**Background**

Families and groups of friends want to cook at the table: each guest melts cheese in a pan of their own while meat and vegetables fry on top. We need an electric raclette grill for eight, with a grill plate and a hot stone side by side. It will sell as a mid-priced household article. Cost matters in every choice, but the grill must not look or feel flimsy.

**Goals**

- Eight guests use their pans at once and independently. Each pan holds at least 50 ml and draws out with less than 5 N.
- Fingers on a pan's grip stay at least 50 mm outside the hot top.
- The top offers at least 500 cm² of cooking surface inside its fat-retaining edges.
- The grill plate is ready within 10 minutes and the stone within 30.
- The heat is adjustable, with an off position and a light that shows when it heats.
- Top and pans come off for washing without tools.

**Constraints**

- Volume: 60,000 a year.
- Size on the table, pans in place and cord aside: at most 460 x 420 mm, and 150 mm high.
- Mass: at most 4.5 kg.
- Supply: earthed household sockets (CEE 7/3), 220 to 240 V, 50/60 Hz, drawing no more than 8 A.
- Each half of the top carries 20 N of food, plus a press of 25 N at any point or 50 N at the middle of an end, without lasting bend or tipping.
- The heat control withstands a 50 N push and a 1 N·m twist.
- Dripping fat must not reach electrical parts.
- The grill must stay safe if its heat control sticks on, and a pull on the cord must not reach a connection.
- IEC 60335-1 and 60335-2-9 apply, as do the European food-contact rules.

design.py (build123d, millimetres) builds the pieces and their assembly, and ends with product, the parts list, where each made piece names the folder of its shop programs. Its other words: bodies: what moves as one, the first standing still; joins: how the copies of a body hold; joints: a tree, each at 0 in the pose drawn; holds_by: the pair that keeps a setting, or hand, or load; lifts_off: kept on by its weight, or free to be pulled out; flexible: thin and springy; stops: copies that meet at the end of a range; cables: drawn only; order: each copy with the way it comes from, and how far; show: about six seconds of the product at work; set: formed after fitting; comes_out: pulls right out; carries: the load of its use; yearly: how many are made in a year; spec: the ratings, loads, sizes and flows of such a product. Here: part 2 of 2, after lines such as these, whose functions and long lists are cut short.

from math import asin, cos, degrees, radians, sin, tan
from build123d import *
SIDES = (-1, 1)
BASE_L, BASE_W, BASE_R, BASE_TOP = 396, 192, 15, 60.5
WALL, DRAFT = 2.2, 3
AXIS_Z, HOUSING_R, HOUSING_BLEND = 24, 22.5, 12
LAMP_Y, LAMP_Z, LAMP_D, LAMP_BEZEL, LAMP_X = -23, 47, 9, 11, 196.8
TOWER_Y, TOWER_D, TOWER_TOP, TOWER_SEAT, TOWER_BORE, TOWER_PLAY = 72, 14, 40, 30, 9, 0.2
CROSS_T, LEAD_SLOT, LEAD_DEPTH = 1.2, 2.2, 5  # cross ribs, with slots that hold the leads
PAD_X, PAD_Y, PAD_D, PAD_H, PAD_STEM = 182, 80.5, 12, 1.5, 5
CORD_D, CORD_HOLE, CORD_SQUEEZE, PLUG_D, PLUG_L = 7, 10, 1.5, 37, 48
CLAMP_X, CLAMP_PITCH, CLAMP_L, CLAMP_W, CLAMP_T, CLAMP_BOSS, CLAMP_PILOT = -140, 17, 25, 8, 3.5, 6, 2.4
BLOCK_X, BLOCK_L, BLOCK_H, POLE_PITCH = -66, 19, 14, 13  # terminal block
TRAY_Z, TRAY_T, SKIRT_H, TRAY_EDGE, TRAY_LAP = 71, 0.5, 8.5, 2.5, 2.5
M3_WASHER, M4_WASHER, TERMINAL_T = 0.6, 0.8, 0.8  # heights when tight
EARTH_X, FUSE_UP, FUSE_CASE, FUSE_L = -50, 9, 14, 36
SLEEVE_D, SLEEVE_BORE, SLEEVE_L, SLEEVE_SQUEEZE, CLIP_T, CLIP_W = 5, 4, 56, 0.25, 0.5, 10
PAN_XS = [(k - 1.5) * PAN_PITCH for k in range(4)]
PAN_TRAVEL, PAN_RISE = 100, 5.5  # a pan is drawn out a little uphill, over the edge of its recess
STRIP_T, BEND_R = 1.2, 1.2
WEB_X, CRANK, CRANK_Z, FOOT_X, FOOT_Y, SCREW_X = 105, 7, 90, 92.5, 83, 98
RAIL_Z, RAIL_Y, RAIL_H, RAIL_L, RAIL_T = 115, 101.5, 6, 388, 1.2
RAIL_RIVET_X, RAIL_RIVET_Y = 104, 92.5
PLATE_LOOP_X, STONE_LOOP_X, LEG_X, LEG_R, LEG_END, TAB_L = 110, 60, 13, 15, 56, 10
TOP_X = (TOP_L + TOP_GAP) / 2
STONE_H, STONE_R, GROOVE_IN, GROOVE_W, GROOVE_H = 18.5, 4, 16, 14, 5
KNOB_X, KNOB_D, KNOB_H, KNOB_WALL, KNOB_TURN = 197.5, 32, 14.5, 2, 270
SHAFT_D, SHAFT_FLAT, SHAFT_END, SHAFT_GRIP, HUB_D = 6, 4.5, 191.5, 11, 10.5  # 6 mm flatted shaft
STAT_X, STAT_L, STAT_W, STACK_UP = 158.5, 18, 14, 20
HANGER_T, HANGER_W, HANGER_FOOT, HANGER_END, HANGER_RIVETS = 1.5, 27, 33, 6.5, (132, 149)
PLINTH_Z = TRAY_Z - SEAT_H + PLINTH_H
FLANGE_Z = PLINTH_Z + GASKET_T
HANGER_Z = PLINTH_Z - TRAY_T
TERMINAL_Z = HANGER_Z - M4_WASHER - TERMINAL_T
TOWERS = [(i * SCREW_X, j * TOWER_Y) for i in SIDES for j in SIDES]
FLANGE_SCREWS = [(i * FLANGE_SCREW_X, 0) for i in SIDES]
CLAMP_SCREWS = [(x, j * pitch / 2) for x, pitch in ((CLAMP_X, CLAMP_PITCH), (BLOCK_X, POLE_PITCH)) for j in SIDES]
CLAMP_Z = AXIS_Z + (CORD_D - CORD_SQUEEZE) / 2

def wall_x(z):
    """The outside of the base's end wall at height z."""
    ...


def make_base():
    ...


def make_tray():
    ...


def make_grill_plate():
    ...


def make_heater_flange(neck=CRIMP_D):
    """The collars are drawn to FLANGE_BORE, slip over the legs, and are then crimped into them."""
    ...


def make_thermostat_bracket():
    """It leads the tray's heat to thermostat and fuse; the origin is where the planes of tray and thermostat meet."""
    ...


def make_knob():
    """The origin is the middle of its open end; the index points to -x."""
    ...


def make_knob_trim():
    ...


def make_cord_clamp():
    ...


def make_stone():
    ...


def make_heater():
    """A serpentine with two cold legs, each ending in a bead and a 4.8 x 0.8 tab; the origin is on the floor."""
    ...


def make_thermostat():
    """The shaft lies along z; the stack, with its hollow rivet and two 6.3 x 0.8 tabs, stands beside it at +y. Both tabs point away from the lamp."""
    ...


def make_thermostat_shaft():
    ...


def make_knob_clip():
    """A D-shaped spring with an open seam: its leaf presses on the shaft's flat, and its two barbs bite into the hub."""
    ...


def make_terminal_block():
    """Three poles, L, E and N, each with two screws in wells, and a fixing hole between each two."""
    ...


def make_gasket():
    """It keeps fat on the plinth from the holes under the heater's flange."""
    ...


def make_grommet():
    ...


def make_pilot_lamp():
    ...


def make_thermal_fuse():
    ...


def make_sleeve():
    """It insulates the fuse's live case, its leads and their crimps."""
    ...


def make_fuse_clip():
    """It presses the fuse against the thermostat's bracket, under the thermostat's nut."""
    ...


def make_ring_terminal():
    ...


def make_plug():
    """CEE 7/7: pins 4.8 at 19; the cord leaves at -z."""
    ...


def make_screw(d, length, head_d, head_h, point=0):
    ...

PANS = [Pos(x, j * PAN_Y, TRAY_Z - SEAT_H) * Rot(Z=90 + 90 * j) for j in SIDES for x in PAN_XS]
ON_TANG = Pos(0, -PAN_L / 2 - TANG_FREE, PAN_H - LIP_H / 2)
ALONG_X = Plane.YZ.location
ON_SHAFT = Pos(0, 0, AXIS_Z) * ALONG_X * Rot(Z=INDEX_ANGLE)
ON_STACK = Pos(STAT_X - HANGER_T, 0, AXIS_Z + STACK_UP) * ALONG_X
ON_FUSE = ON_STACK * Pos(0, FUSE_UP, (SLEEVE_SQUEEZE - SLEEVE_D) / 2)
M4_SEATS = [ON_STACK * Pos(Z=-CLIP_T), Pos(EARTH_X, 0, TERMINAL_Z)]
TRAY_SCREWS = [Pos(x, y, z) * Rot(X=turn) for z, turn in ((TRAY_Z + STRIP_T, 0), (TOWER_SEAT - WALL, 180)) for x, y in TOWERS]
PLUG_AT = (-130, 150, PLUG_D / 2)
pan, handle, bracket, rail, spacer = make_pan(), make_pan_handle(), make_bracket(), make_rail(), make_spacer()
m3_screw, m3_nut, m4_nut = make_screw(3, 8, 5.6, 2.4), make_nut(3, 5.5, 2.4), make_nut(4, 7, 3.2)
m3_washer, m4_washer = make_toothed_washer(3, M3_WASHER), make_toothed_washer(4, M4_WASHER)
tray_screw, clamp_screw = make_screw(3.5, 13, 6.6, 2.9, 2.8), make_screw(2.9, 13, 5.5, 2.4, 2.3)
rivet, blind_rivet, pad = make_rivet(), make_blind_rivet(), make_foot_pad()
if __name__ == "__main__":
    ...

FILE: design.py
    assembly = Compound(children=[
        Pos() * make_base(),  # Base-1
        Pos(0, 0, TRAY_Z) * make_tray(),  # Tray-1
        *[Rot(Z=turn) * bracket for turn in (0, 180)],  # Bracket
        *[Rot(Z=turn) * Pos(0, -RAIL_RIVET_Y, RAIL_Z) * rail for turn in (0, 180)],  # Rail
        Pos(-TOP_X, 0, RAIL_Z + RAIL_T) * make_grill_plate(),  # Grill plate-1
        Pos(TOP_X, 0, RAIL_Z + RAIL_T) * make_stone(),  # Stone-1
        *[place * pan for place in PANS],  # Pan
        *[place * ON_TANG * handle for place in PANS],  # Pan handle
        Pos() * make_heater(),  # Heater-1
        Pos(0, 0, FLANGE_Z) * make_heater_flange(),  # Heater flange-1
        Pos(0, 0, PLINTH_Z) * make_gasket(),  # Gasket-1
        Pos(STAT_X, 0, HANGER_Z) * make_thermostat_bracket(),  # Thermostat bracket-1
        Pos(STAT_X, 0, AXIS_Z) * ALONG_X * make_thermostat(),  # Thermostat-1
        Pos(STAT_X, 0, 0) * ON_SHAFT * make_thermostat_shaft(),  # Thermostat shaft-1
        Pos(KNOB_X, 0, 0) * ON_SHAFT * make_knob(),  # Knob-1
        Pos(KNOB_X, 0, 0) * ON_SHAFT * make_knob_trim(),  # Knob trim-1
        Pos(SHAFT_END - SHAFT_GRIP, 0, 0) * ON_SHAFT * make_knob_clip(),  # Knob clip-1
        Pos(LAMP_X, LAMP_Y, LAMP_Z) * ALONG_X * make_pilot_lamp(),  # Pilot lamp-1
        ON_FUSE * make_thermal_fuse(),  # Thermal fuse-1
        ON_STACK * make_fuse_clip(),  # Fuse clip-1
        ON_FUSE * make_sleeve(),  # Sleeve-1
        *[Pos(x, 0, PLINTH_Z) * rivet for x in HANGER_RIVETS],  # Rivet
        *[Pos(x, y, TOWER_SEAT) * spacer for x, y in TOWERS],  # Spacer
        *[place * tray_screw for place in TRAY_SCREWS],  # Tray screw
        *[Pos(x, y, FLANGE_Z + STRIP_T) * m3_screw for x, y in FLANGE_SCREWS],  # Deck screw
        *[Pos(x, y, HANGER_Z) * m3_washer for x, y in FLANGE_SCREWS],  # Deck washer
        *[Pos(x, y, HANGER_Z - M3_WASHER) * Rot(X=180) * m3_nut for x, y in FLANGE_SCREWS],  # Deck nut
        *[Pos(i * RAIL_RIVET_X, j * RAIL_RIVET_Y, RAIL_Z + RAIL_T) * blind_rivet for i in SIDES for j in SIDES],  # Rail rivet
        Pos(STAT_X + STAT_L, 0, AXIS_Z + STACK_UP) * ALONG_X * make_screw(4, 25, 8, 3.1),  # Thermostat screw-1
        Pos(EARTH_X, 0, PLINTH_Z) * make_screw(4, 8, 8, 3.1),  # Earth screw-1
        Pos(EARTH_X, 0, TERMINAL_Z) * make_ring_terminal(),  # Earth terminal-1
        *[place * m4_washer for place in M4_SEATS],  # Toothed washer
        Pos(EARTH_X, 0, HANGER_Z) * m4_washer,  # Toothed washer-3
        *[place * Pos(0, 0, -M4_WASHER) * Rot(X=180) * m4_nut for place in M4_SEATS],  # Nut
        Pos(-wall_x(AXIS_Z), 0, AXIS_Z) * Rot(Y=-90 - DRAFT) * make_grommet(),  # Grommet-1
        Pos(CLAMP_X, 0, CLAMP_Z) * make_cord_clamp(),  # Cord clamp-1
        Pos(BLOCK_X, 0, CLAMP_Z) * make_terminal_block(),  # Terminal block-1
        *[Pos(x, y, CLAMP_Z + CLAMP_T) * clamp_screw for x, y in CLAMP_SCREWS],  # Clamp screw
        *[Pos(i * PAD_X, j * PAD_Y) * pad for i in SIDES for j in SIDES],  # Foot pad
        Pos(PLUG_AT) * ALONG_X * make_plug(),  # Plug-1
    ])


def copies(name, first, last):
    return [f"{name}-{k}" for k in range(first, last + 1)]


def put(names, way, travel=30):
    return {"put": [names] if isinstance(names, str) else names, "from": way, "travel": travel}

def lead(colour, *points, d=2.4):
    return {"d": d, "finish": colour, "through": [["frame", list(at), list(way)] for at, way in points]}


UP, DOWN, RIGHT, LEFT, BACK, FRONT = (0, 0, 1), (0, 0, -1), (1, 0, 0), (-1, 0, 0), (0, 1, 0), (0, -1, 0)
POLE_Z = CLAMP_Z + BLOCK_H / 3
POLE_N, POLE_E, POLE_L = ((BLOCK_X + BLOCK_L / 2, k * POLE_PITCH, POLE_Z) for k in (-1, 0, 1))
CORD_END, SLOT_Z = (CLAMP_X + CLAMP_W, 0, AXIS_Z), TOWER_TOP - LEAD_DEPTH / 2
STAT_IN, STAT_OUT = ((STAT_X + x, 17, AXIS_Z + STACK_UP) for x in (4, 13))
PIN_LIVE, PIN_NEUTRAL = (LEG_X, 0, LEG_END - TAB_L), (-LEG_X, 0, LEG_END - TAB_L)
FUSE_IN, FUSE_OUT, SLEEVE_IN, SLEEVE_OUT = ((ON_FUSE * Pos(i * length / 2)).position for length in (FUSE_L, SLEEVE_L) for i in SIDES)
LAMP_A, LAMP_B = ((LAMP_X - 20, LAMP_Y + j * 2.25, LAMP_Z) for j in SIDES)
# it feels the tray through its bracket; at the top setting it first opens when the stone is at about 240 C
THERMOSTAT = "adjustable bimetal thermostat 250 V 10 A, 30 to 100 C, with off position"
PAN_WAYS = [(0, j * cos(radians(PAN_RISE)), sin(radians(PAN_RISE))) for j in SIDES for _ in PAN_XS]

product = {
    "name": "Raclette grill for eight",
    "yearly": 60000,
    "pieces": {
        "Base": {"folder": "base", "material": "PP V0", "finish": "#232425 plastic"},  # a heat-stabilised grade
        "Tray": {"folder": "tray", "material": "stainless steel 430", "finish": "stainless steel"},
        "Bracket": {"folder": "bracket", "material": "stainless steel 430", "finish": "stainless steel", "set": True},
        "Rail": {"folder": "rail", "material": "stainless steel 430", "finish": "stainless steel"},
        "Grill plate": {"folder": "grill_plate", "material": "steel DC01", "finish": "#2c2c2c paint"},  # the coat is a sol-gel ceramic for 400 C
        "Pan": {"folder": "pan", "material": "steel DC01", "finish": "#161616 paint"},  # the coat is PTFE
        "Pan handle": {"folder": "pan_handle", "material": "PA6-GF30", "finish": "#2a2b2b plastic"},
        "Heater flange": {"folder": "heater_flange", "material": "stainless steel 430", "finish": "stainless steel", "set": True},
        "Thermostat bracket": {"folder": "thermostat_bracket", "material": "aluminium 3003-H14", "finish": "aluminium"},
        "Knob": {"folder": "knob", "material": "PBT-GF30", "finish": "#1c1c1c plastic"},
        "Knob trim": {"folder": "knob_trim", "material": "ABS", "finish": "chrome"},
        "Spacer": {"folder": "spacer", "material": "bakelite", "finish": "brown plastic"},  # a mineral-filled cookware grade for 200 C
        "Cord clamp": {"folder": "cord_clamp", "material": "PA6-GF30 V0", "finish": "black plastic"},
        "Stone": {"bought": "granite grill stone 198 x 198 x 13.5 with 14 x 5 fat groove and four feet", "material": "granite", "finish": "granite", "grams": 1376},
        "Heater": {"bought": "tubular heating element 6.6 mm 230 V 1500 W", "material": "stainless steel 304", "finish": "blackened steel", "grams": 200},
        "Thermostat": {"bought": THERMOSTAT, "material": "steel and ceramic", "finish": "zinc steel", "grams": 22},
        "Thermostat shaft": {"bought": THERMOSTAT, "material": "steel", "finish": "zinc steel", "grams": 5},
        # it lies beside the thermostat and sees the same, 102 C at most in use; it opens 30 K before the bracket could melt its pocket
        "Thermal fuse": {"bought": "thermal fuse 250 V 10 A 133 C", "material": "copper", "finish": "silver", "grams": 2},
        "Sleeve": {"bought": "silicone glass-braid insulating sleeve 4 mm", "material": "silicone", "finish": "white silicone"},
        "Pilot lamp": {"bought": "snap-in neon indicator lamp 230 V 0.2 W with resistor and flying leads", "material": "PC", "finish": "#2e1614 plastic", "grams": 3},
        "Terminal block": {"bought": "porcelain terminal block 3-pole 250 V 16 A", "material": "porcelain", "finish": "white", "grams": 18},
        "Knob clip": {"bought": "barbed D spring clip for 6 x 4.5 knob shafts", "material": "spring steel", "finish": "blackened steel", "flexible": True},
        "Earth terminal": {"bought": "crimp ring terminal M4", "material": "brass", "finish": "brass"},
        "Toothed washer": {"bought": "toothed lock washer DIN 6798 A 4.3", "material": "stainless steel 304", "finish": "stainless steel"},
        "Deck washer": {"bought": "toothed lock washer DIN 6798 A 3.2", "material": "stainless steel 304", "finish": "stainless steel"},
        "Grommet": {"bought": "cable grommet 7 x 10", "material": "rubber", "finish": "black rubber"},
        "Gasket": {"bought": "die-cut graphite gasket with steel core 62 x 18 x 1", "material": "steel and graphite", "finish": "blackened steel", "grams": 2},
        "Plug": {"bought": "earthed mains plug CEE 7/7 250 V 16 A on cord H05BB-F 3G1.0 90 C", "material": "PVC", "finish": "black plastic", "grams": 45},
        "Fuse clip": {"bought": "steel saddle clip 5 mm", "material": "stainless steel 304", "finish": "stainless steel"},
        "Foot pad": {"bought": "push-in rubber foot 12 x 1.5", "material": "rubber", "finish": "black rubber"},
        "Tray screw": {"bought": "TAPPING 3.5x13", "finish": "stainless steel"},
        "Clamp screw": {"bought": "TAPPING 2.9x13"},
        "Deck screw": {"bought": "ISO7045 M3x8", "finish": "stainless steel"},
        "Deck nut": {"bought": "ISO4032 M3", "finish": "stainless steel"},
        "Rail rivet": {"bought": "blind rivet ISO 15983 3 x 6", "material": "stainless steel 304", "finish": "stainless steel", "set": True},
        "Thermostat screw": {"bought": "ISO7045 M4x25"},
        "Earth screw": {"bought": "ISO7045 M4x8", "finish": "stainless steel"},
        "Nut": {"bought": "ISO4032 M4", "finish": "stainless steel"},
        "Rivet": {"bought": "RIVET 3x2", "finish": "stainless steel"},
    },
    "bodies": {"frame": ["Base-1"], "knob": ["Knob-1", "Knob trim-1", "Knob clip-1", "Thermostat shaft-1"],
               **{f"pan {k}": [f"Pan-{k}", f"Pan handle-{k}"] for k in range(1, 9)}},
    "joins": [["Heater flange-1", "Heater-1", "crimp"], ["Knob trim-1", "Knob-1", "glue"],
              ["Knob clip-1", "Knob-1", "clamp"],  # it springs outward, and its barbs bite into the hub
              ["Knob clip-1", "Thermostat shaft-1", "clamp"],
              ["Pilot lamp-1", "Base-1", "snap"], ["Grommet-1", "Base-1", "snap"], ["Sleeve-1", "Fuse clip-1", "clamp"],
              ["Thermal fuse-1", "Sleeve-1", "press"],  # the sleeve slips on, and grips once the clip squeezes it
              *[[rivet, f"Bracket-{k}", "stake"] for rivet, k in zip(copies("Rail rivet", 1, 4), (2, 2, 1, 1))],
              *[[top, rail, "rests"] for top in ("Grill plate-1", "Stone-1") for rail in copies("Rail", 1, 2)],
              *[[f"Pan handle-{k}", f"Pan-{k}", how] for k in range(1, 9) for how in ("press", "snap")],
              *[[pad, "Base-1", "snap"] for pad in copies("Foot pad", 1, 4)]],
    # the knob's end stops, and the friction that keeps its setting, lie inside the thermostat
    "joints": [{"name": "heat", "type": "hinge", "on": "frame", "moves": "knob", "at": [KNOB_X, 0, AXIS_Z], "axis": LEFT,
                "range": [0, KNOB_TURN], "holds_by": ["Thermostat-1", "Thermostat shaft-1"]},
               *[{"name": f"pan {k}", "type": "slide", "on": "frame", "moves": f"pan {k}", "at": list(place.position), "axis": way,
                  "range": [0, PAN_TRAVEL], "comes_out": True, "lifts_off": True} for k, (place, way) in enumerate(zip(PANS, PAN_WAYS), 1)]],
    "stops": [{"joint": f"pan {k}", "at": 0, "between": [f"Pan-{k}", "Tray-1"]} for k in range(1, 9)],
    "cables": [
        # cord, through grommet and clamp; it is 1.5 m long
        lead("black rubber", ((PLUG_AT[0] - PLUG_L, *PLUG_AT[1:]), LEFT), ((-225, 100, CORD_D / 2), FRONT), ((-222, 22, 18), FRONT),
             ((-BASE_L / 2 - 2, 0, AXIS_Z), RIGHT), (CORD_END, RIGHT), d=CORD_D),
        # its cores pass the rib's slots to the block; the earth core lies in a bow, so it is the last to come taut if the cord slips
        *[lead(f"{colour} rubber", (CORD_END, RIGHT), *bow, ((-SCREW_X, y, SLOT_Z), RIGHT), ((x - BLOCK_L, y, z), RIGHT))
          for colour, (x, y, z), bow in (("blue", POLE_N, []), ("green", POLE_E, [((-116, -22, 21), RIGHT)]), ("brown", POLE_L, []))],
        # live through fuse and thermostat to the heater, neutral, earth, and the lamp across the heater;
        # those from base to deck are long enough to be connected while the deck stands on edge behind the base, and the earth has the most to spare;
        # the leads end in crimps and insulated push-on receptacles
        lead("brown silicone", (POLE_L, RIGHT), ((0, 60, 20), RIGHT), ((SCREW_X, 0, SLOT_Z), RIGHT), ((135, -38, 50), (1, -1, 0)),
             (SLEEVE_IN, BACK), (FUSE_IN, BACK)),
        lead("brown silicone", (FUSE_OUT, BACK), (SLEEVE_OUT, BACK), ((159, 44, 48), DOWN), (STAT_IN, FRONT)),
        lead("brown silicone", (STAT_OUT, BACK), ((155, 56, 42), LEFT), ((SCREW_X, 30, 47), LEFT), ((35, 8, 30), LEFT), (PIN_LIVE, UP)),
        lead("blue silicone", (POLE_N, RIGHT), ((-44, -55, 22), FRONT), ((-25, -72, 20), RIGHT), ((-6, -52, 20), BACK),
             (PIN_NEUTRAL, UP)),
        lead("green silicone", (POLE_E, RIGHT), ((-35, -8, 40), UP), ((-55, -66, 44), LEFT), ((-84, -46, 48), BACK),
             ((-80, -4, 62), (1, 1, 1)), ((EARTH_X - 14, 0, TERMINAL_Z - 0.7), RIGHT)),
        lead("brown silicone", (LAMP_B, LEFT), ((140, -16, 36), LEFT), ((SCREW_X, -POLE_PITCH, SLOT_Z + 1), LEFT), ((55, -62, 28), LEFT),
             (PIN_LIVE, UP), d=1.6),
        lead("blue silicone", (LAMP_A, LEFT), ((140, -22, 34), LEFT), ((SCREW_X, -POLE_PITCH, SLOT_Z - 1), LEFT), ((40, -64, 20), LEFT),
             (PIN_NEUTRAL, UP), d=1.6),
    ],

    "order": [
        {"group": "element", "steps": [{"put": ["Heater-1"]}, put("Heater flange-1", DOWN, 40)]},
        {"group": "protector", "steps": [{"put": ["Thermal fuse-1"]}, put("Sleeve-1", BACK, SLEEVE_L)]},
        {"group": "deck", "steps": [
            {"put": ["Tray-1"]}, put("Thermostat bracket-1", DOWN), put(copies("Rivet", 1, 2), UP),
            put("Earth screw-1", UP), put("Toothed washer-3", DOWN), put("Earth terminal-1", DOWN), put("Toothed washer-2", DOWN), put("Nut-2", DOWN),
            put(copies("Bracket", 1, 2), UP), put(copies("Spacer", 1, 4), DOWN), put(copies("Tray screw", 1, 4), UP, 60),
            put("Gasket-1", UP), put("@element", UP, 80), put(copies("Deck screw", 1, 2), UP, 60),
            put(copies("Deck washer", 1, 2), DOWN), put(copies("Deck nut", 1, 2), DOWN),
            put(copies("Rail", 1, 2), UP), put(copies("Rail rivet", 1, 4), UP),
            put(["Thermostat-1", "Thermostat shaft-1"], RIGHT, 60), put("Thermostat screw-1", RIGHT, 60),
            put("@protector", LEFT), put("Fuse clip-1", LEFT), put("Toothed washer-1", LEFT), put("Nut-1", LEFT)]},
        {"group": "dial", "steps": [{"put": ["Knob-1"]}, put("Knob trim-1", RIGHT), put("Knob clip-1", LEFT)]},
        *[{"group": f"pan set {k}", "steps": [{"put": [f"Pan-{k}"]}, put(f"Pan handle-{k}", FRONT if k <= 4 else BACK)]} for k in range(1, 9)],
        {"put": ["Base-1"]}, put(copies("Foot pad", 1, 4), DOWN), put("Pilot lamp-1", RIGHT), put("Grommet-1", LEFT), put("Plug-1", UP),
        put(["Cord clamp-1", "Terminal block-1"], UP, 60), put(copies("Clamp screw", 1, 4), UP, 60),
        # the cord is threaded in before its clamp, and the leads are connected, earth first, before the deck is lowered
        put("@deck", UP, 80), put(copies("Tray screw", 5, 8), DOWN), put("@dial", RIGHT),
        *[put(f"@pan set {k}", way, PAN_TRAVEL) for k, way in enumerate(PAN_WAYS, 1)],
        put("Grill plate-1", UP), put("Stone-1", UP)],
    "show": [{"move": {"heat": 220}, "seconds": 1.2}, {"light": True, "seconds": 0.6},
             {"move": {f"pan {k}": 70 * (k % 2) for k in range(1, 9)}, "seconds": 1.1},
             {"move": {f"pan {k}": 70 * (1 - k % 2) for k in range(1, 9)}, "seconds": 1.2},
             {"move": {f"pan {k}": 0 for k in range(1, 9)}, "seconds": 1}, {"move": {"heat": 0}, "seconds": 1}],
    "carries": [{"on": ["Grill plate-1"], "newtons": 20}, {"on": ["Stone-1"], "newtons": 20}],
    "spec": {"volts": 230, "watts": 1500, "hot": {"Heater-1": 725}, "size": [410, None, 130], "grams": 3800,
             "loads": [{"on": "Stone-1", "newtons": 50, "way": DOWN, "at": [190, 0, RAIL_Z + RAIL_T + STONE_H]},
                       {"on": "Knob-1", "newtons": 50, "way": LEFT}, {"joint": "heat", "newton_metres": 1}]},
}
